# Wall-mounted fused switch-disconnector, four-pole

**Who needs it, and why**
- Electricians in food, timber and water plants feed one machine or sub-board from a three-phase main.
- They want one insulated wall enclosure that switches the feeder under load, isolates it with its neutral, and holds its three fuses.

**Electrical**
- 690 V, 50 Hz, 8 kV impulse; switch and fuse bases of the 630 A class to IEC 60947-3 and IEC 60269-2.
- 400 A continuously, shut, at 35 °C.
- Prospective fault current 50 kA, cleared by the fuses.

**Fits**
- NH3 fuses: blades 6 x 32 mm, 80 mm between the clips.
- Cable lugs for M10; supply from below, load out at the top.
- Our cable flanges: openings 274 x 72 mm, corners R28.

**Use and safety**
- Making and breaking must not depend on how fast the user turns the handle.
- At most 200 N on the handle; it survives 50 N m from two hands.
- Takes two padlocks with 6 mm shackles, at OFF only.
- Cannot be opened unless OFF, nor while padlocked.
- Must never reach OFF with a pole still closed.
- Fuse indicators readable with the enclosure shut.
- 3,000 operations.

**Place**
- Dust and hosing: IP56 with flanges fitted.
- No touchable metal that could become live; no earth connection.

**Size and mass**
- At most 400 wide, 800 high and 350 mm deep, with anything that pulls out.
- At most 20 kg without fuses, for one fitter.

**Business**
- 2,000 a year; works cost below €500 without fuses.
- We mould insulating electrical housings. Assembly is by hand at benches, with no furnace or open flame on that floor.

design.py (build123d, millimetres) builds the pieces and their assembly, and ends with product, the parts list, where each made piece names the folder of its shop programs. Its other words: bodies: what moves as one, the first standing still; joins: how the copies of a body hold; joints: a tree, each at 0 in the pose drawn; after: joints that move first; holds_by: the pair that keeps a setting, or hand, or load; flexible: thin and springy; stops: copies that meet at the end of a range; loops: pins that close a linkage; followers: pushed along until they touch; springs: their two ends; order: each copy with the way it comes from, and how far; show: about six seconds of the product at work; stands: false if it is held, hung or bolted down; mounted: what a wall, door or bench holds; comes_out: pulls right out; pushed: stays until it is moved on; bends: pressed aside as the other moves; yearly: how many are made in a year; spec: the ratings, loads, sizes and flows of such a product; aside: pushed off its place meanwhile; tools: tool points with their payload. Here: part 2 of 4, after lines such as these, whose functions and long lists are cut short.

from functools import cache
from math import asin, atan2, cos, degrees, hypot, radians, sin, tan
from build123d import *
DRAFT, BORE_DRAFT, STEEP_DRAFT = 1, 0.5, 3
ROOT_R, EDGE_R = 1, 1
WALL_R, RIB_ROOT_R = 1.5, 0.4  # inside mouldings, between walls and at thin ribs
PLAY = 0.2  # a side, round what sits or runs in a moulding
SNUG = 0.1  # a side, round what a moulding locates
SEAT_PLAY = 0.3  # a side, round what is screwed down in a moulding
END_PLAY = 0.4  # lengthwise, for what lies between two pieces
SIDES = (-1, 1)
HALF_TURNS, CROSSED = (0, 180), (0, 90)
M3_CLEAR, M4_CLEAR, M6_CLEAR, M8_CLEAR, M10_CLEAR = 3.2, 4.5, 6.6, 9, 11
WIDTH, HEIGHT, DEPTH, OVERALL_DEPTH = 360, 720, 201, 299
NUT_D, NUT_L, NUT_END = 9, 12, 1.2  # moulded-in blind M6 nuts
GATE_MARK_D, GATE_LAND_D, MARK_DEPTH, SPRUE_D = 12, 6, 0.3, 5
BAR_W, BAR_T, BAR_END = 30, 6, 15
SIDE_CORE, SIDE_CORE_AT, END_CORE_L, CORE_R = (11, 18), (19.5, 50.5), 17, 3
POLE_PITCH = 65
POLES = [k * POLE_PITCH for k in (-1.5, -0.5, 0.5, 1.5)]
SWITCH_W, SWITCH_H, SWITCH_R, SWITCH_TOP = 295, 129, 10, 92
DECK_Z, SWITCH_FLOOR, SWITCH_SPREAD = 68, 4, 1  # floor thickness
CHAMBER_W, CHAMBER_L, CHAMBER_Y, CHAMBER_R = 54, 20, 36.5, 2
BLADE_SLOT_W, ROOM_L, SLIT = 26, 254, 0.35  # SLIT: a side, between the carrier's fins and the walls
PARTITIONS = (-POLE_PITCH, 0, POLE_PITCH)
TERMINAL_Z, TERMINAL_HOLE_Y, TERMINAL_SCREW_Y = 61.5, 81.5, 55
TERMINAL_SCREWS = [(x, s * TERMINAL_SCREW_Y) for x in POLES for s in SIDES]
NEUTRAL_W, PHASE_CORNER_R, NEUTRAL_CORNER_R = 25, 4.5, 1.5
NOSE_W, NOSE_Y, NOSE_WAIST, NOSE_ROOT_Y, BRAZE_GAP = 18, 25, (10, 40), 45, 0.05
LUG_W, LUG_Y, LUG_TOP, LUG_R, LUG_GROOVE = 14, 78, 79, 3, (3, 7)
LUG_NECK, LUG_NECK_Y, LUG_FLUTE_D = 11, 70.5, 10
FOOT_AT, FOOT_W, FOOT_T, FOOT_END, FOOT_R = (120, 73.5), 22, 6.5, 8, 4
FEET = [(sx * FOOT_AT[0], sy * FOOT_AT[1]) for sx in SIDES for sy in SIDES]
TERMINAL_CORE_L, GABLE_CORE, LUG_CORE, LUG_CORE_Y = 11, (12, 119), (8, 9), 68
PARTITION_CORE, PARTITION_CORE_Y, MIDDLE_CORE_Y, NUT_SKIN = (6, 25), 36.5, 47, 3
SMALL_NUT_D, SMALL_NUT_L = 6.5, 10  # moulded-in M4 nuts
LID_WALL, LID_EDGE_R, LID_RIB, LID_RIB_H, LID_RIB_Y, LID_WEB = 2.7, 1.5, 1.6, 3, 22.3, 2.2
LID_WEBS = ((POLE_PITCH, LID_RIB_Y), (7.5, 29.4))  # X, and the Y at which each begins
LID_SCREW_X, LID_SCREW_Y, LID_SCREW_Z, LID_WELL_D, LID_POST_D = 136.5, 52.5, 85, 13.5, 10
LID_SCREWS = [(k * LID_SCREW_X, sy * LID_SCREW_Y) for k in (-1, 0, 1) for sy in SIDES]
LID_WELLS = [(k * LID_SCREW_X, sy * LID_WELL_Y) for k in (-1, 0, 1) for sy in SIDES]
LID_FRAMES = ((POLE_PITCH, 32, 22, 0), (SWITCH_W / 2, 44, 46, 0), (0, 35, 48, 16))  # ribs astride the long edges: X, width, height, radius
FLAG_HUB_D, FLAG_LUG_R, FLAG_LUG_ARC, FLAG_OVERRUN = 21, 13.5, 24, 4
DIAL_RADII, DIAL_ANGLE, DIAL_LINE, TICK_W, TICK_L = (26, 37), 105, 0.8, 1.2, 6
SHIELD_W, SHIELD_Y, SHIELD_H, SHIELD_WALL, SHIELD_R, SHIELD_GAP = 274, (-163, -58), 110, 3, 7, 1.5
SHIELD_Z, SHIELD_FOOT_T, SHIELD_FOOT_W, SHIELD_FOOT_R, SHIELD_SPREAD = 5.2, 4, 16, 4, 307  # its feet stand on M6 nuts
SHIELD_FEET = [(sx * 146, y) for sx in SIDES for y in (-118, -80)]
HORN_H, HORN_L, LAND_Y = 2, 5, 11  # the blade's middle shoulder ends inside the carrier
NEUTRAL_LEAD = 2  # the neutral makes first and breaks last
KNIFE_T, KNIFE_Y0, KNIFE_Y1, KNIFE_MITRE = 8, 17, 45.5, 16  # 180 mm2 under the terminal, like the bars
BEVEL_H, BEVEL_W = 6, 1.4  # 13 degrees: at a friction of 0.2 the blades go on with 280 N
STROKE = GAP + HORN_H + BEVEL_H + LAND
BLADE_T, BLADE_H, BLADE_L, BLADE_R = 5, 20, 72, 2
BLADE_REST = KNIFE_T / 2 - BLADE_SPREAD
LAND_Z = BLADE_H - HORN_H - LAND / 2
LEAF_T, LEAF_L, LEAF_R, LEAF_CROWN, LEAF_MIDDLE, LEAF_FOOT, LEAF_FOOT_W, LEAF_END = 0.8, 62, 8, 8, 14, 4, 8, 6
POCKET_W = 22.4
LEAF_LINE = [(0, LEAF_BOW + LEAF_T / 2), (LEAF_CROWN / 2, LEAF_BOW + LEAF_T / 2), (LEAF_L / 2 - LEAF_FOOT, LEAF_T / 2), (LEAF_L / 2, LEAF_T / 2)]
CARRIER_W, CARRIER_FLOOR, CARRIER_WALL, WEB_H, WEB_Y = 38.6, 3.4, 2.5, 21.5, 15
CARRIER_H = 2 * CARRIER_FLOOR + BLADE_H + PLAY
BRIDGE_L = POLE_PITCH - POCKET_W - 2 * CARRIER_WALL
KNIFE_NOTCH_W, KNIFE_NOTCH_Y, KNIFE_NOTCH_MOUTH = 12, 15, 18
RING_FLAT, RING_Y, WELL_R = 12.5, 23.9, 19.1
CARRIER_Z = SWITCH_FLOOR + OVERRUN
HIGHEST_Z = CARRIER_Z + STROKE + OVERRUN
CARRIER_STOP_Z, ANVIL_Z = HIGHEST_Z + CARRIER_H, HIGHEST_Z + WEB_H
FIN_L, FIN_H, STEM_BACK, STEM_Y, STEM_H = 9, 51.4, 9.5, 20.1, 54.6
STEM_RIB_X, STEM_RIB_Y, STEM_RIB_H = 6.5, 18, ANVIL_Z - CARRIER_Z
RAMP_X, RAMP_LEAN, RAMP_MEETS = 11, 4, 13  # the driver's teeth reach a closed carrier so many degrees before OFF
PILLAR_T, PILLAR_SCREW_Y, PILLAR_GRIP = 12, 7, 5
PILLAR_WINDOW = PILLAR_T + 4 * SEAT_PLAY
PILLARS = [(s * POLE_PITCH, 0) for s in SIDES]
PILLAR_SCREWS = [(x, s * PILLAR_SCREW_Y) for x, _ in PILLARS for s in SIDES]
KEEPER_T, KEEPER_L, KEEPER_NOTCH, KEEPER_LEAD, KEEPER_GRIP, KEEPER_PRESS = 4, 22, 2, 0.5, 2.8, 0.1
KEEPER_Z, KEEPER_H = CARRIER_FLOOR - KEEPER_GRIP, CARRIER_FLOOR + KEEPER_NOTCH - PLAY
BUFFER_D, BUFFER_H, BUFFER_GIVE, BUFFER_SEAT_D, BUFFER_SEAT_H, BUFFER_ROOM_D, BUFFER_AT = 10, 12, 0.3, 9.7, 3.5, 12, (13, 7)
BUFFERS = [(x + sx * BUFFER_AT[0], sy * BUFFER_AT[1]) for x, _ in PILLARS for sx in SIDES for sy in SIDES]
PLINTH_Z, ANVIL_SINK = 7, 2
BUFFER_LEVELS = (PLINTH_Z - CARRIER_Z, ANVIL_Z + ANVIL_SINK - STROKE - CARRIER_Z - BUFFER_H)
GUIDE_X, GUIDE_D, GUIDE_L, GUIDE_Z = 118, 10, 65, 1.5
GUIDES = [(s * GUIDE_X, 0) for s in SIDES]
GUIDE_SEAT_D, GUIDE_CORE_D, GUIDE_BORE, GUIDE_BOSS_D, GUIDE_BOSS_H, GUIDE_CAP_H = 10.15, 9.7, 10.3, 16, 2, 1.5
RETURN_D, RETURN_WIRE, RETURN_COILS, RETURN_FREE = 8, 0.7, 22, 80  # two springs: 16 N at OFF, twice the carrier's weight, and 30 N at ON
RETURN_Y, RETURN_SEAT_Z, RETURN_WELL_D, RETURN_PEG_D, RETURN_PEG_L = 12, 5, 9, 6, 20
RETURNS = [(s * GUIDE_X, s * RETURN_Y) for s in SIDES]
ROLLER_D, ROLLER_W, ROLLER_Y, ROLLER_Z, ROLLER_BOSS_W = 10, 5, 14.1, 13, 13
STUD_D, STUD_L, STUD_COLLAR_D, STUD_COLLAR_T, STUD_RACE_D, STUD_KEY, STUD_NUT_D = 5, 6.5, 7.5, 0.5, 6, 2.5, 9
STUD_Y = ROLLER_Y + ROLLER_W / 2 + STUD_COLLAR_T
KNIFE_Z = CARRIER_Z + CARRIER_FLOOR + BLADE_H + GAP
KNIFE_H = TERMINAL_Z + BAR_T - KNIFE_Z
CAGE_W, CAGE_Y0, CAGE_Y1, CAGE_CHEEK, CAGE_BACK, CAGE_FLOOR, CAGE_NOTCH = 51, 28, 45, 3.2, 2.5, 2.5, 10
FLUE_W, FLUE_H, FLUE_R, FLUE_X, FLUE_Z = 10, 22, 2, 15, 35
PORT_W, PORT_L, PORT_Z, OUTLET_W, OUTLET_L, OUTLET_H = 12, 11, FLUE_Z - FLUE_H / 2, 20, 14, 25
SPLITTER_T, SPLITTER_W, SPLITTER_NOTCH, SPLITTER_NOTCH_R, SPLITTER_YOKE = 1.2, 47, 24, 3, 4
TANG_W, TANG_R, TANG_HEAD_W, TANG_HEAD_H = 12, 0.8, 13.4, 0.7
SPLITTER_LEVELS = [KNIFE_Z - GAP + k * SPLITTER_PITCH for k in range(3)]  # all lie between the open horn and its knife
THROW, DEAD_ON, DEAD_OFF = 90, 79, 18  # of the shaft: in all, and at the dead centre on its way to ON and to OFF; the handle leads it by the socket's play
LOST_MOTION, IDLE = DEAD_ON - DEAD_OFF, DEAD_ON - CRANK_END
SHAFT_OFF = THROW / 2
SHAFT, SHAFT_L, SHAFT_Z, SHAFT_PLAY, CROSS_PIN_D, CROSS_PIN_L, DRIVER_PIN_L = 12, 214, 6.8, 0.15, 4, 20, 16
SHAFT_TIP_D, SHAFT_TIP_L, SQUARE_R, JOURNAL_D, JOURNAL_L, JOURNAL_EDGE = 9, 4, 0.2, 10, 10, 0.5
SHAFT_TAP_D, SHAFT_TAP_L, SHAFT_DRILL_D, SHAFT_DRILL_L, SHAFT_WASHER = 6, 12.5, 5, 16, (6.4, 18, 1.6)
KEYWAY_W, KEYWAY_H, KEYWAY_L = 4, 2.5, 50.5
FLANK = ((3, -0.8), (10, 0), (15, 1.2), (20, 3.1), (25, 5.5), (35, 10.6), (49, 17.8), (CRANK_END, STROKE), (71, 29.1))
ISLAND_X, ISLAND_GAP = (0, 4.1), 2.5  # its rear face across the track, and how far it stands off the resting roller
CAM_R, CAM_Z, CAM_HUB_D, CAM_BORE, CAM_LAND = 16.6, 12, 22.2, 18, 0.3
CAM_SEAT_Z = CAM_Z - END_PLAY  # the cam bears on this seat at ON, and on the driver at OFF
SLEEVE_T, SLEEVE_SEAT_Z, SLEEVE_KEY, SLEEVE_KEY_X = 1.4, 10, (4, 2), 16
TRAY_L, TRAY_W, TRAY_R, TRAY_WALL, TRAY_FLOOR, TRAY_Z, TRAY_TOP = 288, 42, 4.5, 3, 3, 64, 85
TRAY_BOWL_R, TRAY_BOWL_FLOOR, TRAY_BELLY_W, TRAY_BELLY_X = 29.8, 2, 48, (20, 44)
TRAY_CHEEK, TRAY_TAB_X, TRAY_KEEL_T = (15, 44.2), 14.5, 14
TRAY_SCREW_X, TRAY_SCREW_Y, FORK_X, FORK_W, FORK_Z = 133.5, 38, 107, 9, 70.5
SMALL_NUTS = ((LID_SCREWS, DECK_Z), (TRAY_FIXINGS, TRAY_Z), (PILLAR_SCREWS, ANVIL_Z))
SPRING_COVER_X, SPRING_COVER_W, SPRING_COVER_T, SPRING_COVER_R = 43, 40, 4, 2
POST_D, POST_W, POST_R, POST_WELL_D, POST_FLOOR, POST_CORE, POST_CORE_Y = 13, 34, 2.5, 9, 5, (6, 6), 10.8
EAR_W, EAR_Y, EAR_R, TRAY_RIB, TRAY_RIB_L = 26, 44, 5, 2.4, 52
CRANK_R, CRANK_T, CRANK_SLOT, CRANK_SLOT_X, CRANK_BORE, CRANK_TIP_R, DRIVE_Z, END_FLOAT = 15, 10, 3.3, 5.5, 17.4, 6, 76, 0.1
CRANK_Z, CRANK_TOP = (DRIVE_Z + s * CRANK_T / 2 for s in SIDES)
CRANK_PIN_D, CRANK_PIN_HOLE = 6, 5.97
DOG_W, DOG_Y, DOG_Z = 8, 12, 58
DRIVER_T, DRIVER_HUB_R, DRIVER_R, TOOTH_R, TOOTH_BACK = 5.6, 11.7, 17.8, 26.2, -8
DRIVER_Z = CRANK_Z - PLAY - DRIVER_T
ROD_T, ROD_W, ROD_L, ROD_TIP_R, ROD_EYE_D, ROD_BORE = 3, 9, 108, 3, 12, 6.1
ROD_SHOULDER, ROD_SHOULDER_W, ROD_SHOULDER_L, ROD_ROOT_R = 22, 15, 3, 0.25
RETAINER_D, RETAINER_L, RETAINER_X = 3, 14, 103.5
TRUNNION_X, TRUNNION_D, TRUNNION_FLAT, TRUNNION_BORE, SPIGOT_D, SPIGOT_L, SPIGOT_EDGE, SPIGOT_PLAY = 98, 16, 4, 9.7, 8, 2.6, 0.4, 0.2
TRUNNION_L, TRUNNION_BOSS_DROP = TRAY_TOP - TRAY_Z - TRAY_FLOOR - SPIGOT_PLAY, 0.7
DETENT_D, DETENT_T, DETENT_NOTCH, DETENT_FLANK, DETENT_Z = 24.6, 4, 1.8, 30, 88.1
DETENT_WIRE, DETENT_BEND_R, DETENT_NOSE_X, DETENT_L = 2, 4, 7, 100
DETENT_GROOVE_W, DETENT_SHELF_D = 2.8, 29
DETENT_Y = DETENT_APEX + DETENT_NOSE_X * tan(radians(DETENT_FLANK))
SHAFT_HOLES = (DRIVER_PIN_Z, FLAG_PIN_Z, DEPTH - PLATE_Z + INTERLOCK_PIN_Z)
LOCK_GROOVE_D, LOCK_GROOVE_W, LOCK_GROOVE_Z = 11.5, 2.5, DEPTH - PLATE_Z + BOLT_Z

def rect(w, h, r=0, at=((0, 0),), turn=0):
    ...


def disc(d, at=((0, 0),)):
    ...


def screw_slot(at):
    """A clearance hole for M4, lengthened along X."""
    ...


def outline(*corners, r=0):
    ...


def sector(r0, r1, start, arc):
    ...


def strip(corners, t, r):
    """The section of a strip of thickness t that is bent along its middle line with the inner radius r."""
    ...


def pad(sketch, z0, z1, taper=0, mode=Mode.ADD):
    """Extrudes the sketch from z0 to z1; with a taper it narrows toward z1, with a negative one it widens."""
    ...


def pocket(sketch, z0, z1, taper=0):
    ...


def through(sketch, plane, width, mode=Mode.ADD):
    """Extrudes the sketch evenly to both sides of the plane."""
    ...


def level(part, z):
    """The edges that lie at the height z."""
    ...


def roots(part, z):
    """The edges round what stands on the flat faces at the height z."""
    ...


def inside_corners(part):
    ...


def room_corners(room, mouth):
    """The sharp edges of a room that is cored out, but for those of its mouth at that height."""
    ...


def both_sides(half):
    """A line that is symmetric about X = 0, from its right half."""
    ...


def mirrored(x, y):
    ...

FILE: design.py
# Switch: housing and contacts

def switch_coring():
    """The rooms that are cored from behind, in the ends, lugs and walls. Those under the terminals cool the arc's gas and let it out"""
    under_nuts, lean = TRAY_Z - SMALL_NUT_L - NUT_SKIN, PORT_Z * tan(radians(DRAFT))
    with BuildPart() as rooms:
        pad(rect(CHAMBER_W, TERMINAL_CORE_L, CORE_R, TERMINAL_SCREWS), 0, PORT_Z, DRAFT)
        # The walls lean more at the ports and outlets, where the mould's halves shut on each other
        pad(rect(CHAMBER_W - 2 * lean, TERMINAL_CORE_L - 2 * lean, CORE_R - lean, TERMINAL_SCREWS), PORT_Z, TERMINAL_Z - NUT_L - NUT_SKIN, STEEP_DRAFT)
        pad(rect(OUTLET_W, OUTLET_L, at=[(x, s * SWITCH_H / 2) for x in POLES for s in SIDES]), 0, OUTLET_H, STEEP_DRAFT)
        pad(rect(*GABLE_CORE, SWITCH_R / 2, mirrored(LID_SCREW_X, 0)), 0, under_nuts, DRAFT)
        pad(rect(*LUG_CORE, CHAMBER_R, [(x, s * LUG_CORE_Y) for x in PARTITIONS for s in SIDES]), 0, DECK_Z - SWITCH_FLOOR, DRAFT)
        pad(rect(*PARTITION_CORE, CHAMBER_R, mirrored(POLE_PITCH, PARTITION_CORE_Y)), 0, TRAY_Z - SWITCH_FLOOR, DRAFT)
        pad(rect(*PARTITION_CORE, CHAMBER_R, mirrored(0, MIDDLE_CORE_Y)), 0, under_nuts, DRAFT)
        pad(disc(SHAFT_WASHER[1] + 4 * SEAT_PLAY), 0, SHAFT_Z + PLAY, DRAFT)
    return rooms.part


def beam_plan(length, play=0):
    """The carrier's beam, which widens round the cam; with play, its room."""
    half = [(RING_FLAT + play, RING_Y + play), (RING_FLAT + RING_Y - CARRIER_W / 2 + play, CARRIER_W / 2 + play), (length / 2, CARRIER_W / 2 + play)]
    return outline(*half, *[(x, -y) for x, y in reversed(half)], *[(-x, -y) for x, y in half], *[(-x, y) for x, y in reversed(half)])


def buffer_plan(inset):
    """The room in which the four buffers round each pillar bulge."""
    return rect(*[2 * (at - inset) + BUFFER_ROOM_D for at in BUFFER_AT], BUFFER_ROOM_D / 2 - inset, PILLARS)


def make_switch_base():
    across = 2 * LUG_Y
    with BuildPart() as base:
        pad(rect(SWITCH_W + 2 * SWITCH_SPREAD, SWITCH_H + 2 * SWITCH_SPREAD, SWITCH_R + SWITCH_SPREAD), 0, DECK_Z, DRAFT)
        pad(rect(FOOT_W, 2 * (FOOT_AT[1] + FOOT_END), FOOT_R, mirrored(FOOT_AT[0], 0)), 0, FOOT_T, DRAFT)
        fillet(inside_corners(base), ROOT_R)
        pocket(disc(M6_CLEAR, FEET), 0, FOOT_T, -DRAFT)
        # Lugs between the terminals lengthen the creepage path, and are grooved for phase barriers; the terminal shield stands on the plate
        pad(rect(LUG_W + 2 * SWITCH_SPREAD, across + 2 * SWITCH_SPREAD, LUG_R, [(x, 0) for x in PARTITIONS]), 0, LUG_TOP, DRAFT)
        pocket(rect(SWITCH_W, SWITCH_H + 4 * SEAT_PLAY), LUG_TOP, DECK_Z, DRAFT)
        pocket(disc(LUG_FLUTE_D, [(x + dx, y) for x in PARTITIONS for dx, y in mirrored((LUG_NECK + LUG_FLUTE_D) / 2, LUG_NECK_Y)]), LUG_TOP, 0, DRAFT)
        pocket(rect(*LUG_GROOVE, at=[(x, s * LUG_Y) for x in PARTITIONS for s in SIDES]), LUG_TOP, FOOT_T, BORE_DRAFT)
        # Each break has a chamber of its own, open to the carrier only by the blades' slot
        pocket(rect(CHAMBER_W, CHAMBER_L, CHAMBER_R, [(x, s * CHAMBER_Y) for x in POLES for s in SIDES]), DECK_Z, SWITCH_FLOOR, DRAFT)
        pocket(rect(BLADE_SLOT_W, 2 * CHAMBER_Y, at=[(x, 0) for x in POLES]), DECK_Z, SWITCH_FLOOR, DRAFT)
        pocket(beam_plan(ROOM_L, SNUG + SLIT), SWITCH_FLOOR, DECK_Z, -BORE_DRAFT)
        # Two pillars carry the partitions through the carrier. Their plinths take its blow at OFF, and their nuts the blow at ON
        pad(buffer_plan(2 * SLIT), SWITCH_FLOOR, PLINTH_Z, DRAFT)
        pad(rect(PILLAR_T, 2 * (WEB_Y - SLIT), ROOT_R, PILLARS), SWITCH_FLOOR, ANVIL_Z, BORE_DRAFT)
        # A port behind each of the cage's flues breaks into the room under the terminal
        ports = [(x + dx, y) for x in POLES for dx, y in mirrored(FLUE_X, CHAMBER_Y + CHAMBER_L / 2)]
        pocket(rect(PORT_W, PORT_L, at=ports), DECK_Z, PORT_Z, DRAFT)
        # Seats of the guide pins, and a stepped boss that bears sleeve and cam outside and the shaft inside
        pad(disc(GUIDE_BOSS_D, GUIDES), SWITCH_FLOOR, SWITCH_FLOOR + GUIDE_BOSS_H, DRAFT)
        fillet(roots(base, SWITCH_FLOOR), SEAT_PLAY)
        pad(disc(2 * CAM_R) - sleeve_keys(PLAY), SWITCH_FLOOR, SLEEVE_SEAT_Z, DRAFT)
        pad(disc(CAM_HUB_D), SLEEVE_SEAT_Z, CAM_SEAT_Z, DRAFT)
        pocket(disc(GUIDE_SEAT_D, GUIDES), SWITCH_FLOOR + GUIDE_BOSS_H, GUIDE_Z)
        pad(disc(CAM_BORE - 2 * PLAY), CAM_SEAT_Z, SHAFT_Z + JOURNAL_L - END_FLOAT, DRAFT)
        pocket(disc(JOURNAL_D + PLAY), SHAFT_Z + PLAY, SHAFT_Z + JOURNAL_L, -BORE_DRAFT)
        # Seats of the terminals
        for x, w in zip(POLES, (BAR_W, BAR_W, BAR_W, NEUTRAL_W)):
            pocket(rect(w + 2 * SNUG, across, at=[(x, 0)]), TERMINAL_Z, DECK_Z, -DRAFT)
        pocket(disc(NUT_D, TERMINAL_SCREWS), TERMINAL_Z, TERMINAL_Z - NUT_L)
        # Seat of the drive tray
        pocket(tray_plan(-SEAT_PLAY), DECK_Z, TRAY_Z, DRAFT)
        pocket(rect(EAR_W + 2 * ROOT_R, 2 * (EAR_Y + SEAT_PLAY)), DECK_Z, TRAY_Z, DRAFT)
        pocket(disc(2 * (TRAY_BOWL_R + END_PLAY)), DECK_Z, CARRIER_STOP_Z - PLAY, DRAFT)
        for places, z in SMALL_NUTS:
            pocket(disc(SMALL_NUT_D, places), z, z - SMALL_NUT_L)
        add(switch_coring(), mode=Mode.SUBTRACT)
    return base.part


def make_switch_lid():
    roof = SWITCH_TOP - LID_WALL
    inside = rect(SWITCH_W - 2 * LID_WALL, SWITCH_H - 2 * LID_WALL, SWITCH_R - LID_WALL)
    web_end = (SWITCH_H - LID_WALL) / 2
    with BuildSketch() as ribs:
        for x, *size in LID_FRAMES:
            frames = rect(*size, mirrored(x, SWITCH_H / 2))
            add(frames)
            offset(frames.faces(), -LID_RIB, mode=Mode.SUBTRACT)
        add(rect(SWITCH_W, LID_RIB, at=mirrored(0, LID_RIB_Y)))
        add(inside, mode=Mode.INTERSECT)
    with BuildSketch() as dial:
        Circle(DIAL_RADII[1])
        Circle(DIAL_RADII[0], mode=Mode.SUBTRACT)
        add(outline((0, 0), *[(-DIAL_RADII[1], s * DIAL_RADII[1] * tan(radians(DIAL_ANGLE / 2))) for s in (1, -1)]), mode=Mode.INTERSECT)
        offset(amount=-DIAL_LINE, kind=Kind.INTERSECTION, mode=Mode.SUBTRACT)
        with PolarLocations(sum(DIAL_RADII) / 2, 2, 180 - SHAFT_OFF, 2 * THROW):
            Rectangle(TICK_L, TICK_W)
    with BuildPart() as room:
        pad(inside, DECK_Z, roof, DRAFT)
        # Webs carry the base's partitions up to the roof; the middle pair passes the screws on either side
        for x, y in LID_WEBS:
            pocket(rect(LID_WEB, web_end - y, EDGE_R / 2, mirrored(x, (web_end + y) / 2)), roof, DECK_Z, BORE_DRAFT)
        fillet(room_corners(room, DECK_Z), LID_WEB / 2)
    with BuildPart() as ribbing:
        pad(rect(SWITCH_W - LID_WALL, SWITCH_H - LID_WALL, SWITCH_R), roof, roof + ROOT_R)
        pad(ribs.sketch, roof, roof - LID_RIB_H)
        fillet(level(inside_corners(ribbing), roof), RIB_ROOT_R)
    with BuildPart() as lid:
        pad(rect(SWITCH_W, SWITCH_H, SWITCH_R), DECK_Z, SWITCH_TOP, DRAFT)
        fillet(level(lid, SWITCH_TOP), LID_EDGE_R)
        add(room.part, mode=Mode.SUBTRACT)
        add(ribbing.part)
        pad(disc(LID_WELL_D + 2 * LID_WEB, LID_WELLS), roof, LID_SCREW_Z - LID_WALL, DRAFT)
        pad(disc(LID_POST_D, LID_SCREWS), LID_SCREW_Z - LID_WALL, DECK_Z, DRAFT)
        fillet(roots(lid, LID_SCREW_Z - LID_WALL), ROOT_R)
        pocket(disc(LID_WELL_D, LID_WELLS), SWITCH_TOP, LID_SCREW_Z, STEEP_DRAFT)
        fillet(level(lid, LID_SCREW_Z), ROOT_R / 2)
        pocket(disc(M4_CLEAR, mirrored(0, LID_SCREW_Y)), DECK_Z, LID_SCREW_Z, -BORE_DRAFT)
        pocket(screw_slot(mirrored(LID_SCREW_X, LID_SCREW_Y)), DECK_Z, LID_SCREW_Z, -BORE_DRAFT)
        # Two recesses take the tips of the carrier's stems as it overruns
        pocket(stem_windows(), roof - LID_RIB_H, HIGHEST_Z + STEM_H + SNUG, DRAFT)
        # The flag's lug swings in a notch of the bore, which keeps the shaft within its throw while the cover is off
        pocket(disc(FLAG_HUB_D + 2 * PLAY), roof, SWITCH_TOP)
        notch = THROW + FLAG_LUG_ARC + 2 * FLAG_OVERRUN
        pocket(sector(SHAFT / 2, FLAG_LUG_R + SEAT_PLAY, -notch / 2, notch), roof, SWITCH_TOP)
        pocket(dial.sketch, SWITCH_TOP - MARK_DEPTH, SWITCH_TOP)
    return lid.part


def make_terminal_shield():
    """Keeps fingers off the supply terminals and their lugs while the cover is off. It is open below, where the cables come in."""
    (low, high), roof, feet = SHIELD_Y, SHIELD_H - SHIELD_WALL, [(0, y) for _, y in SHIELD_FEET[:2]]
    length = high - low
    with BuildPart() as room:
        pad(rect(SHIELD_W - 2 * SHIELD_WALL, 2 * length, SHIELD_R - SHIELD_WALL, [(0, high - SHIELD_WALL - length)]), SHIELD_Z, roof, DRAFT)
        fillet(level(room, roof), ROOT_R)
    with BuildPart() as shield:
        pad(rect(SHIELD_W, length, SHIELD_R, [(0, (low + high) / 2)]), SHIELD_Z, SHIELD_H, DRAFT)
        fillet(level(shield, SHIELD_H), EDGE_R)
        pad(rect(SHIELD_SPREAD, SHIELD_FOOT_W, SHIELD_FOOT_R, feet), SHIELD_Z, SHIELD_Z + SHIELD_FOOT_T, DRAFT)
        fillet(inside_corners(shield), ROOT_R)
        add(room.part, mode=Mode.SUBTRACT)
        # The side walls end at the switch, and the upper edge reaches over its lid
        pocket(rect(WIDTH, SWITCH_H + 2 * (SWITCH_SPREAD + SHIELD_GAP)), SHIELD_Z, SWITCH_TOP + SHIELD_GAP, DRAFT)
        pocket(disc(M6_CLEAR, SHIELD_FEET), SHIELD_Z, SHIELD_Z + SHIELD_FOOT_T, -DRAFT)
    return shield.part


def terminal(width, corner):
    """A flat terminal for an M10 lug, with a forked nose for the knife."""
    end = TERMINAL_HOLE_Y + width / 2
    half = [(NOSE_W / 2, NOSE_Y), NOSE_WAIST, (width / 2, NOSE_ROOT_Y), (width / 2, end)]
    with BuildPart() as piece:
        with BuildSketch() as blank:
            add(outline(*both_sides(half)))
            for (_, y), r in zip(half, (EDGE_R, BAR_T / 2, BAR_T / 2, corner)):
                fillet(blank.vertices().filter_by_position(Axis.Y, y - 0.01, y + 0.01), r)
            Rectangle(KNIFE_T + 2 * BRAZE_GAP, 2 * KNIFE_Y1, mode=Mode.SUBTRACT)
            add(disc(M10_CLEAR, [(0, TERMINAL_HOLE_Y)]), mode=Mode.SUBTRACT)
            add(disc(M6_CLEAR, [(0, TERMINAL_SCREW_Y)]), mode=Mode.SUBTRACT)
        extrude(amount=BAR_T)
    return piece.part


def make_phase_terminal():
    return terminal(BAR_W, PHASE_CORNER_R)


def make_neutral_terminal():
    return terminal(NEUTRAL_W, NEUTRAL_CORNER_R)


def knife_section(lead):
    return both_sides([(KNIFE_T / 2 - BEVEL_W, -lead), (KNIFE_T / 2, BEVEL_H - lead), (KNIFE_T / 2, KNIFE_H)])


def knife(lead):
    """A length of bevelled strip; Z counts from the edge of a phase's knife. The mitred end clears the drive tray."""
    foot, head = ((KNIFE_Y0 + z * tan(radians(KNIFE_MITRE)), z) for z in (-lead, KNIFE_H))
    with BuildPart() as piece:
        through(outline(foot, (KNIFE_Y1, -lead), (KNIFE_Y1, KNIFE_H), head), Plane.YZ, KNIFE_T)
        through(outline(*knife_section(lead)), Plane.XZ, 2 * KNIFE_Y1, Mode.INTERSECT)
    return piece.part


def make_fixed_contact():
    return knife(0)


def make_neutral_contact():
    return knife(NEUTRAL_LEAD)


def make_moving_contact():
    """A horn at each end makes first and breaks last, inside the arc chute, and keeps the arc off the land beside it. The notch takes the keeper."""
    end, horn, land = BLADE_L / 2, BLADE_L / 2 - HORN_L, BLADE_H - HORN_H
    half = [(LAND_Y, BLADE_H), (LAND_Y + HORN_H, land), (horn - HORN_H, land), (horn, BLADE_H), (end, BLADE_H), (end, 0)]
    with BuildPart() as blade:
        with BuildSketch():
            add(outline(*both_sides(half), r=BLADE_R))
            Rectangle(KEEPER_T + 2 * PLAY, 2 * KEEPER_NOTCH, mode=Mode.SUBTRACT)
        extrude(amount=BLADE_T)
    return blade.part


def leaf_plan(end):
    """The arms taper to feet that are level with the middle of the blade's land."""
    low, high = (LAND_Z + s * LEAF_FOOT_W / 2 for s in SIDES)
    half = [(LEAF_MIDDLE / 2, BLADE_H), (end - LEAF_END, high), (end, high), (end, low), (end - LEAF_END, low), (LEAF_MIDDLE / 2, 0)]
    with BuildSketch() as plan:
        add(outline(*both_sides(half), r=EDGE_R))
        RectangleRounded(KEEPER_T + 2 * PLAY, 2 * (KEEPER_NOTCH + LEAF_T), LEAF_T, mode=Mode.SUBTRACT)
    return plan.sketch


def make_leaf_spring():
    """Its crown bears on the carrier and its feet on the blade, right behind the lands, so that the blade lies flat on both knives."""
    with BuildPart() as leaf:
        through(strip(both_sides(LEAF_LINE[1:]), LEAF_T, LEAF_R), Plane.XZ, 2 * BLADE_L)
        through(leaf_plan(LEAF_L / 2), Plane.XY, POCKET_W, Mode.INTERSECT)
    return leaf.part


def blade_windows():
    """Two windows through the carrier in each pole. They are narrowest in the middle, where blade and leaf spring bear."""
    section = rect(POCKET_W / 2 - BLADE_REST, BLADE_H + PLAY, at=[(x + s * (POCKET_W / 2 + BLADE_REST) / 2, CARRIER_H / 2) for x in POLES for s in SIDES])
    with BuildPart() as windows:
        for s in SIDES:
            pad(section, 0, s * CARRIER_W, -BORE_DRAFT)
    return Plane.XZ * windows.part


def ramp_x(z):
    """The leaning edge of a stem, at the height z above the carrier's underside."""
    return RAMP_X - (z - WEB_H) * tan(radians(RAMP_LEAN))


def stem_side(back=-STEM_BACK, top=STEM_H):
    lean = tan(radians(BORE_DRAFT))
    return outline((back, 0), (RAMP_X + WEB_H * lean, 0), (RAMP_X, WEB_H), (ramp_x(top), top), (back + top * lean, top))


def fin_side(x):
    return outline(*[(x + dx, z) for dx, z in both_sides([(FIN_L / 2, 0), (FIN_L / 2 - FIN_H * tan(radians(BORE_DRAFT)), FIN_H)])])


def fin(side, inner, outer):
    """A plate with that side view, between two Y. It leans outward with the base's wall, so that the slit between them stays narrow."""
    lean = STEM_H * tan(radians(BORE_DRAFT))
    with BuildPart() as plate:
        through(outline((inner, 0), (outer + SNUG, 0), (outer + SNUG + lean, STEM_H), (inner + lean, STEM_H)), Plane.YZ, SWITCH_W)
        through(side, Plane.XZ, SWITCH_H, Mode.INTERSECT)
    return plate.part


def stem_windows(back=-STEM_BACK, inner=STEM_Y):
    width, outer = RAMP_X - back + 2 * SLIT, RING_Y + SNUG + STEM_H * tan(radians(BORE_DRAFT)) + SLIT
    return rect(width, outer - inner + PLAY, at=[(s * (RAMP_X + back) / 2, s * (outer + inner - PLAY) / 2) for s in SIDES])


def fin_windows():
    lean = FIN_H * tan(radians(BORE_DRAFT))
    inner, outer = WEB_Y - lean - SLIT, CARRIER_W / 2 + SNUG + lean + SLIT
    return rect(FIN_L + 2 * PLAY, outer - inner, at=mirrored(POLE_PITCH, (inner + outer) / 2))


def between_fins(foot):
    """The side view of the room between each pair of fins, from the height foot up. Above the buffers' seats it leans more than the pillar's window,
    since the mould's halves shut on each other there."""
    knee = BUFFER_LEVELS[1] + BUFFER_SEAT_H
    half = [(PILLAR_WINDOW / 2 - knee * tan(radians(BORE_DRAFT)) - (z - knee) * tan(radians(STEEP_DRAFT)), z) for z in (foot, FIN_H)]
    with BuildSketch() as sides:
        with Locations(*PILLARS):
            add(outline(*both_sides(half)))
    return sides.sketch


def carrier_coring():
    """What is cored from behind: the seats of keepers and rear buffers, and room for the base's pillars and bosses."""
    slots = rect(KEEPER_L + 2 * SNUG, KEEPER_T - KEEPER_PRESS, WALL_R, [(x, 0) for x in POLES])
    seat = BUFFER_LEVELS[0] + BUFFER_H
    with BuildPart() as seats:
        pad(rect(PILLAR_WINDOW, 2 * WEB_Y, ROOT_R, PILLARS), 0, FIN_H, BORE_DRAFT)
        through(between_fins(0), Plane.XZ, SWITCH_H, Mode.INTERSECT)
        pad(slots, KEEPER_Z, 0, -STEEP_DRAFT)
        pad(slots, KEEPER_Z, KEEPER_H)
        pad(buffer_plan(0), 0, seat - BUFFER_SEAT_H, DRAFT)
        pad(disc(BUFFER_SEAT_D, BUFFERS), seat - BUFFER_SEAT_H, seat, BORE_DRAFT)
        pad(disc(GUIDE_BOSS_D + 2 * END_PLAY, GUIDES), 0, GUIDE_BOSS_H, DRAFT)
    return seats.part

def make_carrier(cored=False):
    """A beam in one piece, closed round every blade, of a thermoset that shrinks like the base. The guides' holes are cored small, then drilled."""
    bore, draft = (GUIDE_CORE_D, BORE_DRAFT) if cored else (GUIDE_BORE, 0)
    seat, boss_h = BUFFER_LEVELS[1], ROLLER_Z + ROLLER_BOSS_W / 2
    notch = outline(*both_sides([(KNIFE_NOTCH_W / 2, KNIFE_NOTCH_Y), (KNIFE_NOTCH_MOUTH / 2, CARRIER_W / 2)]))
    with BuildSketch() as plan:
        add(beam_plan(2 * GUIDE_X + GUIDE_BOSS_D))
        with Locations(*[Location((x, 0), turn) for x in POLES for turn in HALF_TURNS]):
            add(notch, mode=Mode.SUBTRACT)
        add(rect(BRIDGE_L, CARRIER_W, at=[(2 * s * POLE_PITCH, -s * (CARRIER_W + GUIDE_BOSS_D + 2 * CARRIER_WALL) / 2) for s in SIDES]), mode=Mode.SUBTRACT)
        fillet(plan.vertices(), CHAMBER_R)
    with BuildPart() as carrier:
        pad(plan.sketch, 0, CARRIER_H, BORE_DRAFT)
        # The beam keeps its full height beside the blades' windows, and dips only under the tray's tabs and keels
        pocket(rect(2 * (TRAY_TAB_X + WALL_R), SWITCH_H) + rect(TRAY_KEEL_T + 2 * WALL_R, SWITCH_H, at=PILLARS), CARRIER_H, WEB_H, DRAFT)
        fillet(level(inside_corners(carrier), WEB_H), WALL_R)
        pocket(disc(2 * WELL_R), 0, CARRIER_H, -BORE_DRAFT)
        # Wherever the beam passes a partition, a fin reaches up into the tray and keeps the poles' arc gas apart.
        # The middle pair are the stems, which also stand in the way of the driver's teeth until every pole is open
        for turn in HALF_TURNS:
            add([fin(fin_side(x), WEB_Y - ROOT_R, CARRIER_W / 2) for x, _ in PILLARS] + [fin(stem_side(), STEM_Y, RING_Y)], rotation=(0, 0, turn))
            # A rib closes each stem on the cam's sleeve, on the side that the crank leaves free at ON
            add(fin(stem_side(STEM_RIB_X, STEM_RIB_H), STEM_RIB_Y, RING_Y), rotation=(0, 0, turn))
        # Two bosses with moulded-in nuts hold the cam followers
        pad(rect(ROLLER_BOSS_W, STUD_L, at=mirrored(0, STUD_Y + ROOT_R)), 0, boss_h, BORE_DRAFT)
        pocket(rect(ROLLER_BOSS_W, 2 * STUD_Y - SNUG), 0, boss_h, -BORE_DRAFT)
        through(disc(STUD_NUT_D, [(0, ROLLER_Z)]), Plane.XZ, SWITCH_H, Mode.SUBTRACT)
        # The post between two windows holds the blades apart at rest
        add(blade_windows(), mode=Mode.SUBTRACT)
        add(carrier_coring(), mode=Mode.SUBTRACT)
        pocket(buffer_plan(0), CARRIER_H, seat + BUFFER_SEAT_H, DRAFT)
        pocket(disc(BUFFER_SEAT_D, BUFFERS), seat + BUFFER_SEAT_H, seat, BORE_DRAFT)
        pocket(disc(GUIDE_BOSS_D + 2 * END_PLAY, mirrored(TRUNNION_X, 0)), CARRIER_H, CARRIER_H - TRUNNION_BOSS_DROP, STEEP_DRAFT)
        pocket(disc(RETURN_WELL_D, RETURNS), CARRIER_H, RETURN_SEAT_Z, BORE_DRAFT)
        pocket(disc(bore, GUIDES), CARRIER_H, 0, draft)
    return carrier.part


def make_return_spring():
    """Keeps the open carrier on its buffers, and its rollers in the cam's rear track, while the drive springs are wound."""
    return coil_spring(RETURN_D, RETURN_WIRE, TRAY_Z - CARRIER_Z - RETURN_SEAT_Z)


def make_keeper():
    """A key, pressed through the carrier's floor into the notches of one pole's blades and leaf springs. It bears none of the drive's force.
    Its back, which has the gate, lies sunk in the mouth of its slot."""
    with BuildPart() as keeper:
        pad(rect(KEEPER_L, KEEPER_T, WALL_R), KEEPER_Z, KEEPER_H)
        chamfer(level(keeper, KEEPER_H), KEEPER_LEAD)
    return keeper.part


def make_arc_cage():
    """X runs across the chamber, Y up from its floor, Z from the back wall toward the carrier.
    Two flues in the back wall lead the gas from between the splitters to the base's ports; the notch between them passes the knife."""
    height, reach = TERMINAL_Z - SWITCH_FLOOR - END_PLAY, CAGE_Y1 - CAGE_Y0
    levels = [(0, z - SWITCH_FLOOR + SPLITTER_T / 2) for z in SPLITTER_LEVELS]
    with BuildPart() as cage:
        pad(rect(CAGE_W, height, EDGE_R, [(0, height / 2)]), 0, reach, BORE_DRAFT)
        pocket(rect(CAGE_W - 2 * CAGE_CHEEK, height, CHAMBER_R, [(0, height / 2 + CAGE_FLOOR)]), reach, CAGE_BACK, BORE_DRAFT)
        fillet(level(cage, CAGE_BACK).filter_by_position(Axis.Y, 0, height - 1), ROOT_R)
        pocket(rect(SPLITTER_W + 2 * SNUG, SPLITTER_T + 2 * SNUG, at=levels), CAGE_BACK, reach, -BORE_DRAFT)
        pocket(rect(TANG_W + 2 * SNUG, SPLITTER_T + 2 * SNUG, at=levels), CAGE_BACK, 0)
        pocket(rect(FLUE_W, FLUE_H, FLUE_R, [(s * FLUE_X, FLUE_Z - SWITCH_FLOOR) for s in SIDES]), CAGE_BACK, 0, STEEP_DRAFT)
        pocket(rect(CAGE_NOTCH, 2 * (TERMINAL_Z - KNIFE_Z + NEUTRAL_LEAD), CHAMBER_R, [(0, height)]), CAGE_BACK, 0, STEEP_DRAFT)
    return cage.part


def make_splitter(staked=True):
    """The steel fork draws the arc into its notch. Its tang passes through the cage's back wall, and is spread behind it."""
    reach = CAGE_Y1 - CAGE_Y0 - CAGE_BACK
    with BuildPart() as splitter:
        with BuildSketch():
            add(rect(SPLITTER_W, reach, EDGE_R, [(0, -reach / 2)]))
            add(rect(SPLITTER_NOTCH, 2 * (reach - SPLITTER_YOKE), SPLITTER_NOTCH_R, [(0, -reach)]), mode=Mode.SUBTRACT)
            if staked:
                Rectangle(TANG_W, 2 * CAGE_BACK)
                add(rect(TANG_HEAD_W, TANG_HEAD_H, at=[(0, CAGE_BACK + TANG_HEAD_H / 2)]))
            else:
                RectangleRounded(TANG_W, 2 * (CAGE_BACK + TANG_HEAD_H * TANG_HEAD_W / TANG_W), TANG_R)
        extrude(amount=SPLITTER_T)
    return splitter.part


# Switch: drive

def cross_hole(z):
    through(disc(CROSS_PIN_D, [(0, z)]), Plane.XZ, 2 * FLAG_HUB_D, Mode.SUBTRACT)


def square_bore(z0, z1):
    """For the shaft: drafted from both ends, and closest half-way."""
    mouth = SHAFT + SHAFT_PLAY + (z1 - z0) * tan(radians(BORE_DRAFT))
    for z in (z0, z1):
        pocket(rect(mouth, mouth, (mouth - SHAFT) / 2 + SQUARE_R), z, (z0 + z1) / 2, BORE_DRAFT)


def make_shaft():
    """Its point leads it into the handle's socket, which the keyway lets on in one position only. The groove takes the handle's lock bolt,
    and a screw in the journal holds the shaft in the base."""
    top, corner, root = SHAFT_Z + SHAFT_L, SHAFT_TIP_D / 2 + SHAFT_TIP_L, LOCK_GROOVE_D / 2
    groove = [(r, LOCK_GROOVE_Z + z) for z, r in both_sides([(LOCK_GROOVE_W / 2, root), (LOCK_GROOVE_W / 2 + corner - root, corner)])]
    journal = [(0, SHAFT_Z), (JOURNAL_D / 2, SHAFT_Z), (JOURNAL_D / 2, SHAFT_Z + JOURNAL_L), (corner, SHAFT_Z + JOURNAL_L)]
    with BuildSketch() as keyway:
        SlotCenterPoint((0, top), (0, top - KEYWAY_L), KEYWAY_W)
    with BuildPart() as shaft:
        revolve(Plane.XZ * outline(*journal, *groove, (corner, top - SHAFT_TIP_L), (SHAFT_TIP_D / 2, top), (0, top)), Axis.Z)
        chamfer(level(shaft, SHAFT_Z), JOURNAL_EDGE)
        pad(rect(SHAFT, SHAFT), SHAFT_Z, top, mode=Mode.INTERSECT)
        through(keyway.sketch, Plane.YZ.offset(SHAFT / 2), 2 * KEYWAY_H, Mode.SUBTRACT)
        for z in SHAFT_HOLES:
            cross_hole(z)
        pocket(disc(SHAFT_TAP_D), SHAFT_Z, SHAFT_Z + SHAFT_TAP_L)
        pocket(disc(SHAFT_DRILL_D), SHAFT_Z, SHAFT_Z + SHAFT_DRILL_L)
    return shaft.part


def make_driver(square=SHAFT + SHAFT_PLAY):
    """Its two arms push the crank's dogs, and the gaps between them are the lost motion. Its teeth pass over the carrier's stems only when every break
    stands at least 5 open: whatever sticks or breaks, they keep shaft and flag 10 degrees or more from OFF while a pole is closed, and so bar padlock and cover."""
    top, gap = DRIVER_Z + DRIVER_T, 90 + DEAD_OFF - SHAFT_OFF
    face = [(ramp_x(z - CARRIER_Z - STROKE), z) for z in (DRIVER_Z, top)]
    with BuildSketch() as plan:
        Circle(DRIVER_R)
        for turn in HALF_TURNS:
            add(sector(SHAFT / 2, TOOTH_R, turn + gap, LOST_MOTION), mode=Mode.SUBTRACT)
        for turn in (gap, gap + LOST_MOTION):
            Rectangle(2 * TOOTH_R, DOG_W + END_FLOAT, turn, mode=Mode.SUBTRACT)
        Circle(DRIVER_HUB_R)
    with BuildPart() as tooth:
        pad(sector(DRIVER_HUB_R, TOOTH_R, TOOTH_BACK + SHAFT_OFF - RAMP_MEETS, 90), DRIVER_Z, top)
        through(outline(*face, (TOOTH_R, top), (TOOTH_R, DRIVER_Z)), Plane.XZ, SWITCH_H, Mode.INTERSECT)
    with BuildPart() as driver:
        pad(plan.sketch, DRIVER_Z, top)
        with PolarLocations(0, len(HALF_TURNS), RAMP_MEETS - SHAFT_OFF):
            add(tooth.part)
        pocket(rect(square, square, SQUARE_R), DRIVER_Z, top)
    return driver.part


def cam_track(side, far_z, stations=48):
    """The room beside a flank, as far as the height far_z; side is 1 for closing and -1 for opening."""
    start = CARRIER_Z + ROLLER_Z + (0 if side > 0 else STROKE)
    path = Edge.make_spline([Vector(ROLLER_Y * radians(turn), travel) for turn, travel in FLANK])
    sections = []
    for k in range(stations + 1):
        centre, ahead = path @ (k / stations), path % (k / stations)
        z = start + side * (centre.Y - ahead.X * ROLLER_D / 2)
        place = Rot(0, 0, side * degrees(centre.X / ROLLER_Y)) * Pos(-side * ahead.Y * ROLLER_D / 2, 0) * Plane.YZ.location
        sections.append(place * rect(2 * ROLLER_W - 1, abs(far_z - z), at=[(ROLLER_Y, (far_z + z) / 2)]).face())
    with BuildPart() as track:
        loft(sections)
    return track.part


def make_cam():
    """A hardened drum that turns freely round the shaft, with a closed loop for each of the carrier's rollers; the crank's dogs stand in its notches.
    While the springs are wound, the island in each loop passes the roller and bars the carrier from closing, or from opening.
    The roots of flanks and islands are cast with a radius of 0.5, and drawn sharp"""
    top, ceiling = DRIVER_Z - CAM_LAND, HIGHEST_Z + ROLLER_Z + ROLLER_D / 2 + SEAT_PLAY
    middle, half = CARRIER_Z + ROLLER_Z + STROKE / 2, (STROKE - ROLLER_D) / 2 - ISLAND_GAP
    tracks = [cam_track(1, ceiling), cam_track(-1, SWITCH_FLOOR)]
    with BuildPart() as island:
        extrude(Plane.XZ * outline(*[(s * x, middle - s * half) for s in SIDES for x in ISLAND_X], r=EDGE_R / 2), CAM_R, dir=(0, 1, 0))
        pad(disc(2 * CAM_R - PLAY), CAM_Z, top, mode=Mode.INTERSECT)
    with BuildPart() as cam:
        pad(disc(2 * CAM_R), CAM_Z, top)
        pocket(rect(ROLLER_W + 2 * ROOT_R, 3 * CAM_R), CAM_Z, ceiling + SEAT_PLAY)
        for turn in HALF_TURNS:
            add(tracks, rotation=(0, 0, turn), mode=Mode.SUBTRACT)
            add(island.part, rotation=(0, 0, turn))
        pad(disc(CAM_HUB_D), CAM_Z, DRIVER_Z)
        pocket(rect(DOG_W + PLAY, 2 * (CAM_R - DOG_Y + SEAT_PLAY), ROOT_R / 2, mirrored(0, CAM_R)), DOG_Z - END_PLAY, top)
        pocket(disc(CAM_BORE), CAM_Z, DRIVER_Z)
    return cam.part


def roller_slot(end):
    """The sleeve's slot for one roller and its boss, from inside the bore out to Y = end."""
    top = HIGHEST_Z + ROLLER_Z + ROLLER_BOSS_W / 2 + END_PLAY
    with BuildPart() as slot:
        pad(rect(ROLLER_BOSS_W + 2 * SLIT, top, SLEEVE_T / 2, [(0, top / 2)]), -ROLLER_Y, -end, -BORE_DRAFT)
    return Plane.XZ * slot.part


def sleeve_keys(play):
    """Two keys inside the sleeve's foot keep it from turning; with play, their notches in the base's boss."""
    return rect(*[size + 2 * play for size in SLEEVE_KEY], ROOT_R / 2, mirrored(SLEEVE_KEY_X, 0))


def make_cam_sleeve():
    """Insulates the steel cam from the two middle poles, and is the partition between them. The carrier's stems cover the slots for its rollers."""
    top = CARRIER_STOP_Z - PLAY
    with BuildPart() as tube:
        pad(disc(2 * (WELL_R - SNUG)), top, SWITCH_FLOOR, BORE_DRAFT)
        pocket(disc(2 * (WELL_R - SNUG - SLEEVE_T)), top, SWITCH_FLOOR, BORE_DRAFT)
        pad(sleeve_keys(0), SWITCH_FLOOR, SLEEVE_SEAT_Z, DRAFT)
        for turn in HALF_TURNS:
            add(roller_slot(RING_Y), rotation=(0, 0, turn), mode=Mode.SUBTRACT)
    return tube.part


def tray_plan(inset, length=None):
    """A trough with a belly in which the springs swing, a round bowl for driver and crank, and cheeks outside the carrier's fins."""
    half = [(TRAY_BELLY_X[0], TRAY_BELLY_W / 2 - inset), (TRAY_BELLY_X[1], TRAY_W / 2 - inset)]
    with BuildSketch() as plan:
        RectangleRounded(length or TRAY_L - 2 * inset, TRAY_W - 2 * inset, TRAY_R - inset)
        add(outline(*both_sides(half + [(x, -y) for x, y in reversed(half)])))
        Circle(TRAY_BOWL_R - inset)
        if inset <= 0:
            add(rect(*[size - 2 * inset for size in TRAY_CHEEK], at=PILLARS))
    return plan.sketch


def make_drive_tray():
    """Bridges the chambers and keeps the steel drive apart from the poles.
    Tray and spring covers are thermosets, since they bear the springs for good, close to the warm contacts."""
    floor, bowl, trunnions = TRAY_Z + TRAY_FLOOR, CARRIER_STOP_Z + TRAY_BOWL_FLOOR, mirrored(TRUNNION_X, 0)
    with BuildPart() as room:
        pad(tray_plan(TRAY_WALL, 2 * TRAY_SCREW_X + POST_D), floor, TRAY_TOP, -BORE_DRAFT)
        pad(disc(2 * (TRAY_BOWL_R - TRAY_WALL)), floor, bowl, BORE_DRAFT)
        fillet(level(room, floor).filter_by(lambda e: hypot(e.center().X, e.center().Y) > TRAY_BOWL_R - TRAY_WALL + SNUG), WALL_R)
        pocket(disc(GUIDE_BOSS_D, GUIDES), floor, floor + GUIDE_CAP_H, DRAFT)
        fillet(roots(room, floor), ROOT_R / 2)
    with BuildSketch() as tabs:
        add(beam_plan(BRIDGE_L, END_PLAY) & rect(2 * TRAY_TAB_X, SWITCH_H))
        add([disc(2 * (WELL_R + SNUG)), stem_windows(inner=WEB_Y)], mode=Mode.SUBTRACT)
    with BuildSketch() as collars:
        Circle(TRAY_BOWL_R - END_PLAY)
        Circle(TRAY_BOWL_R - TRAY_WALL + END_PLAY, mode=Mode.SUBTRACT)
        Rectangle(TRAY_L, 2 * (LID_RIB_Y + SEAT_PLAY) + LID_RIB, mode=Mode.SUBTRACT)
    with BuildPart() as tray:
        pad(tray_plan(0), TRAY_Z, TRAY_TOP, BORE_DRAFT)
        pad(rect(EAR_W, 2 * EAR_Y, EAR_R), TRAY_Z, floor, DRAFT)
        fillet(level(inside_corners(tray), floor), WALL_R)
        add(room.part, mode=Mode.SUBTRACT)
        # Outside the lid's long ribs, the bowl's rim rises to the roof and parts the two middle poles
        pad(collars.sketch, TRAY_TOP, SWITCH_TOP - LID_WALL - SEAT_PLAY, DRAFT)
        # A notch beside each trunnion passes the fork that holds its spring short until the cover is screwed down
        for s in SIDES:
            pocket(rect(FORK_W, TRAY_W / 2, at=[(s * FORK_X, s * TRAY_W / 2)]), TRAY_TOP, FORK_Z, DRAFT)
        # Under the floor: bosses for trunnions and guide pins, and pegs for the return springs
        pad(disc(GUIDE_BOSS_D, trunnions), TRAY_Z, CARRIER_STOP_Z - TRUNNION_BOSS_DROP, DRAFT)
        pad(disc(GUIDE_BOSS_D, GUIDES), TRAY_Z, CARRIER_STOP_Z, DRAFT)
        pad(disc(RETURN_PEG_D, RETURNS), TRAY_Z, TRAY_Z - RETURN_PEG_L, DRAFT)
        fillet(roots(tray, TRAY_Z), SEAT_PLAY)
        chamfer(level(tray, TRAY_Z - RETURN_PEG_L), EDGE_R)
        pad(disc(2 * TRAY_BOWL_R), TRAY_Z, CARRIER_STOP_Z, DRAFT)
        # Two thick anvils, each screwed to a pillar, take the buffers' blow at ON. Their keels close round the fins, as four tabs do round the stems
        pad(buffer_plan(2 * SEAT_PLAY), TRAY_Z, ANVIL_Z + ANVIL_SINK, DRAFT)
        pad(rect(TRAY_KEEL_T, CARRIER_W + 2 * SLIT, ROOT_R, PILLARS), TRAY_Z, ANVIL_Z, BORE_DRAFT)
        pad(tabs.sketch, CARRIER_STOP_Z, ANVIL_Z, BORE_DRAFT)
        for z in (ANVIL_Z, TRAY_TOP):
            pocket(fin_windows(), TRAY_Z, z, -BORE_DRAFT)
        pocket(stem_windows() + stem_windows(STEM_RIB_X, STEM_RIB_Y), CARRIER_STOP_Z, bowl)
        pocket(disc(POST_WELL_D, PILLAR_SCREWS), floor, ANVIL_Z + PILLAR_GRIP, DRAFT)
        pocket(disc(M4_CLEAR, PILLAR_SCREWS), ANVIL_Z, ANVIL_Z + PILLAR_GRIP, -DRAFT)
        # The bowl's floor bears the cam's head
        pocket(disc(2 * (CAM_R + PLAY)), CARRIER_STOP_Z, bowl)
        pocket(disc(SPIGOT_D + SPIGOT_PLAY, trunnions), floor, floor - SPIGOT_L - SNUG)
        pocket(disc(GUIDE_SEAT_D, GUIDES), CARRIER_STOP_Z, GUIDE_Z + GUIDE_L + SEAT_PLAY)
        pocket(disc(M4_CLEAR, mirrored(0, TRAY_SCREW_Y)), TRAY_Z, floor)
        pocket(screw_slot(mirrored(TRAY_SCREW_X, 0)), TRAY_Z, floor)
    return tray.part


def make_spring_cover():
    """Bears the trunnion's upper spigot. Two ribs locate it between the tray's walls, and its wide post leans on the end wall's corners."""
    floor, top, end = TRAY_Z + TRAY_FLOOR, TRAY_TOP + SPRING_COVER_T, TRAY_L / 2 - PLAY
    post, middle, length = [(TRAY_SCREW_X, 0)], (end + SPRING_COVER_X) / 2, end - SPRING_COVER_X
    ribs = [(TRUNNION_X, s * (TRAY_W / 2 - TRAY_WALL - TRAY_RIB / 2)) for s in SIDES]
    with BuildPart() as cover:
        pad(rect(length, SPRING_COVER_W, SPRING_COVER_R, [(middle, 0)]), TRAY_TOP, top, DRAFT)
        pad(rect(TRAY_RIB_L, TRAY_RIB, EDGE_R, ribs), TRAY_TOP, TRAY_TOP - TRAY_WALL, STEEP_DRAFT)
        pad(rect(POST_D, POST_W, POST_R, post), TRAY_TOP, floor, BORE_DRAFT)
        fillet(roots(cover, TRAY_TOP), ROOT_R / 2)
        chamfer(level(cover, floor), WALL_R)
        pocket(rect(*POST_CORE, ROOT_R, [(TRAY_SCREW_X, s * POST_CORE_Y) for s in SIDES]), floor, TRAY_TOP, BORE_DRAFT)
        pocket(disc(POST_WELL_D, post), top, floor + POST_FLOOR, BORE_DRAFT)
        pocket(screw_slot(post), floor, floor + POST_FLOOR, -DRAFT)
        pocket(disc(SPIGOT_D + SPIGOT_PLAY, [(TRUNNION_X, 0)]), TRAY_TOP, TRAY_TOP + SPIGOT_L + SNUG)
        pocket(disc(SPIGOT_D + SPIGOT_PLAY + 2 * SPIGOT_EDGE, [(TRUNNION_X, 0)]), TRAY_TOP, TRAY_TOP + SPIGOT_EDGE, 45)
        # Recesses for the tips of the carrier's fins, and grooves in which the ends of the detent springs rock
        pocket(fin_windows(), TRAY_TOP, HIGHEST_Z + FIN_H + SNUG, DRAFT)
        pocket(rect(DETENT_L + END_PLAY, DETENT_GROOVE_W, at=mirrored(0, DETENT_Y + (DETENT_WIRE - DETENT_GROOVE_W) / 2)), DETENT_Z - DETENT_WIRE / 2, top)
    return cover.part


def make_crank(machined=True):
    """One casting that turns freely round the shaft. Each tip is a fork that holds its crank pin on both sides of the spring guide;
    two dogs take the torque from the driver and into the cam, so that the pins bear only the springs."""
    slant = asin((CAM_R - CRANK_TIP_R) / CRANK_R)
    x, y = CAM_R / sin(slant), CAM_R / cos(slant)
    with BuildSketch() as plan:
        add(outline((x, 0), (0, y), (-x, 0), (0, -y)))
        fillet(plan.vertices().filter_by_position(Axis.X, -1, 1), CAM_R)
        fillet(plan.vertices().filter_by_position(Axis.Y, -1, 1), CRANK_TIP_R)
    with BuildPart() as crank:
        pad(plan.sketch, CRANK_Z, CRANK_TOP)
        pad(rect(DOG_W, 2 * (CAM_R - DOG_Y), at=mirrored(0, CAM_R)) & plan.sketch, CRANK_Z, DOG_Z)
        chamfer(level(crank, DOG_Z).filter_by(Axis.Y), EDGE_R)
        pocket(disc(CRANK_BORE), CRANK_Z, CRANK_TOP)
        if machined:
            through(rect(2 * CRANK_R, 3 * CAM_R, at=mirrored(CRANK_SLOT_X + CRANK_R, 0)), Plane.XY.offset(DRIVE_Z), CRANK_SLOT, Mode.SUBTRACT)
            pocket(disc(CRANK_PIN_HOLE, mirrored(CRANK_R, 0)), CRANK_Z, CRANK_TOP)
    return crank.part


def make_spring_guide():
    """A pin through its tip keeps spring and trunnion captive. With a setting fork 2.5 thick between pin and trunnion the pack drops in free of load;
    the fork is drawn out sideways once the spring cover is screwed down."""
    seat = ROD_SHOULDER_W / 2
    half = [(0, ROD_EYE_D / 2), (ROD_SHOULDER - ROD_SHOULDER_L, seat), (ROD_SHOULDER, seat), (ROD_SHOULDER, ROD_W / 2), (ROD_L, ROD_W / 2)]
    with BuildPart() as guide:
        with BuildSketch() as blank:
            add(outline(*half, *[(x, -y) for x, y in reversed(half)]))
            for x, r in ((ROD_SHOULDER, ROD_ROOT_R), (ROD_L, ROD_TIP_R)):
                fillet(blank.vertices().filter_by_position(Axis.X, x - 0.01, x + 0.01), r)
            Circle(ROD_EYE_D / 2)
            Circle(ROD_BORE / 2, mode=Mode.SUBTRACT)
            add(disc(RETAINER_D, [(RETAINER_X, 0)]), mode=Mode.SUBTRACT)
        extrude(amount=ROD_T / 2, both=True)
    return guide.part


def make_trunnion():
    """The spring's seat; the guide slides through its cross bore."""
    half = TRUNNION_L / 2
    with BuildPart() as trunnion:
        pad(disc(SPIGOT_D), -half - SPIGOT_L, half + SPIGOT_L)
        chamfer(trunnion.edges().filter_by(GeomType.CIRCLE), SPIGOT_EDGE)
        pad(disc(TRUNNION_D), -half, half)
        pocket(rect(TRUNNION_D, TRUNNION_D, at=[(-TRUNNION_FLAT - TRUNNION_D / 2, 0)]), -half, half)
        through(disc(TRUNNION_BORE), Plane.YZ, 2 * TRUNNION_D, Mode.SUBTRACT)
    return trunnion.part
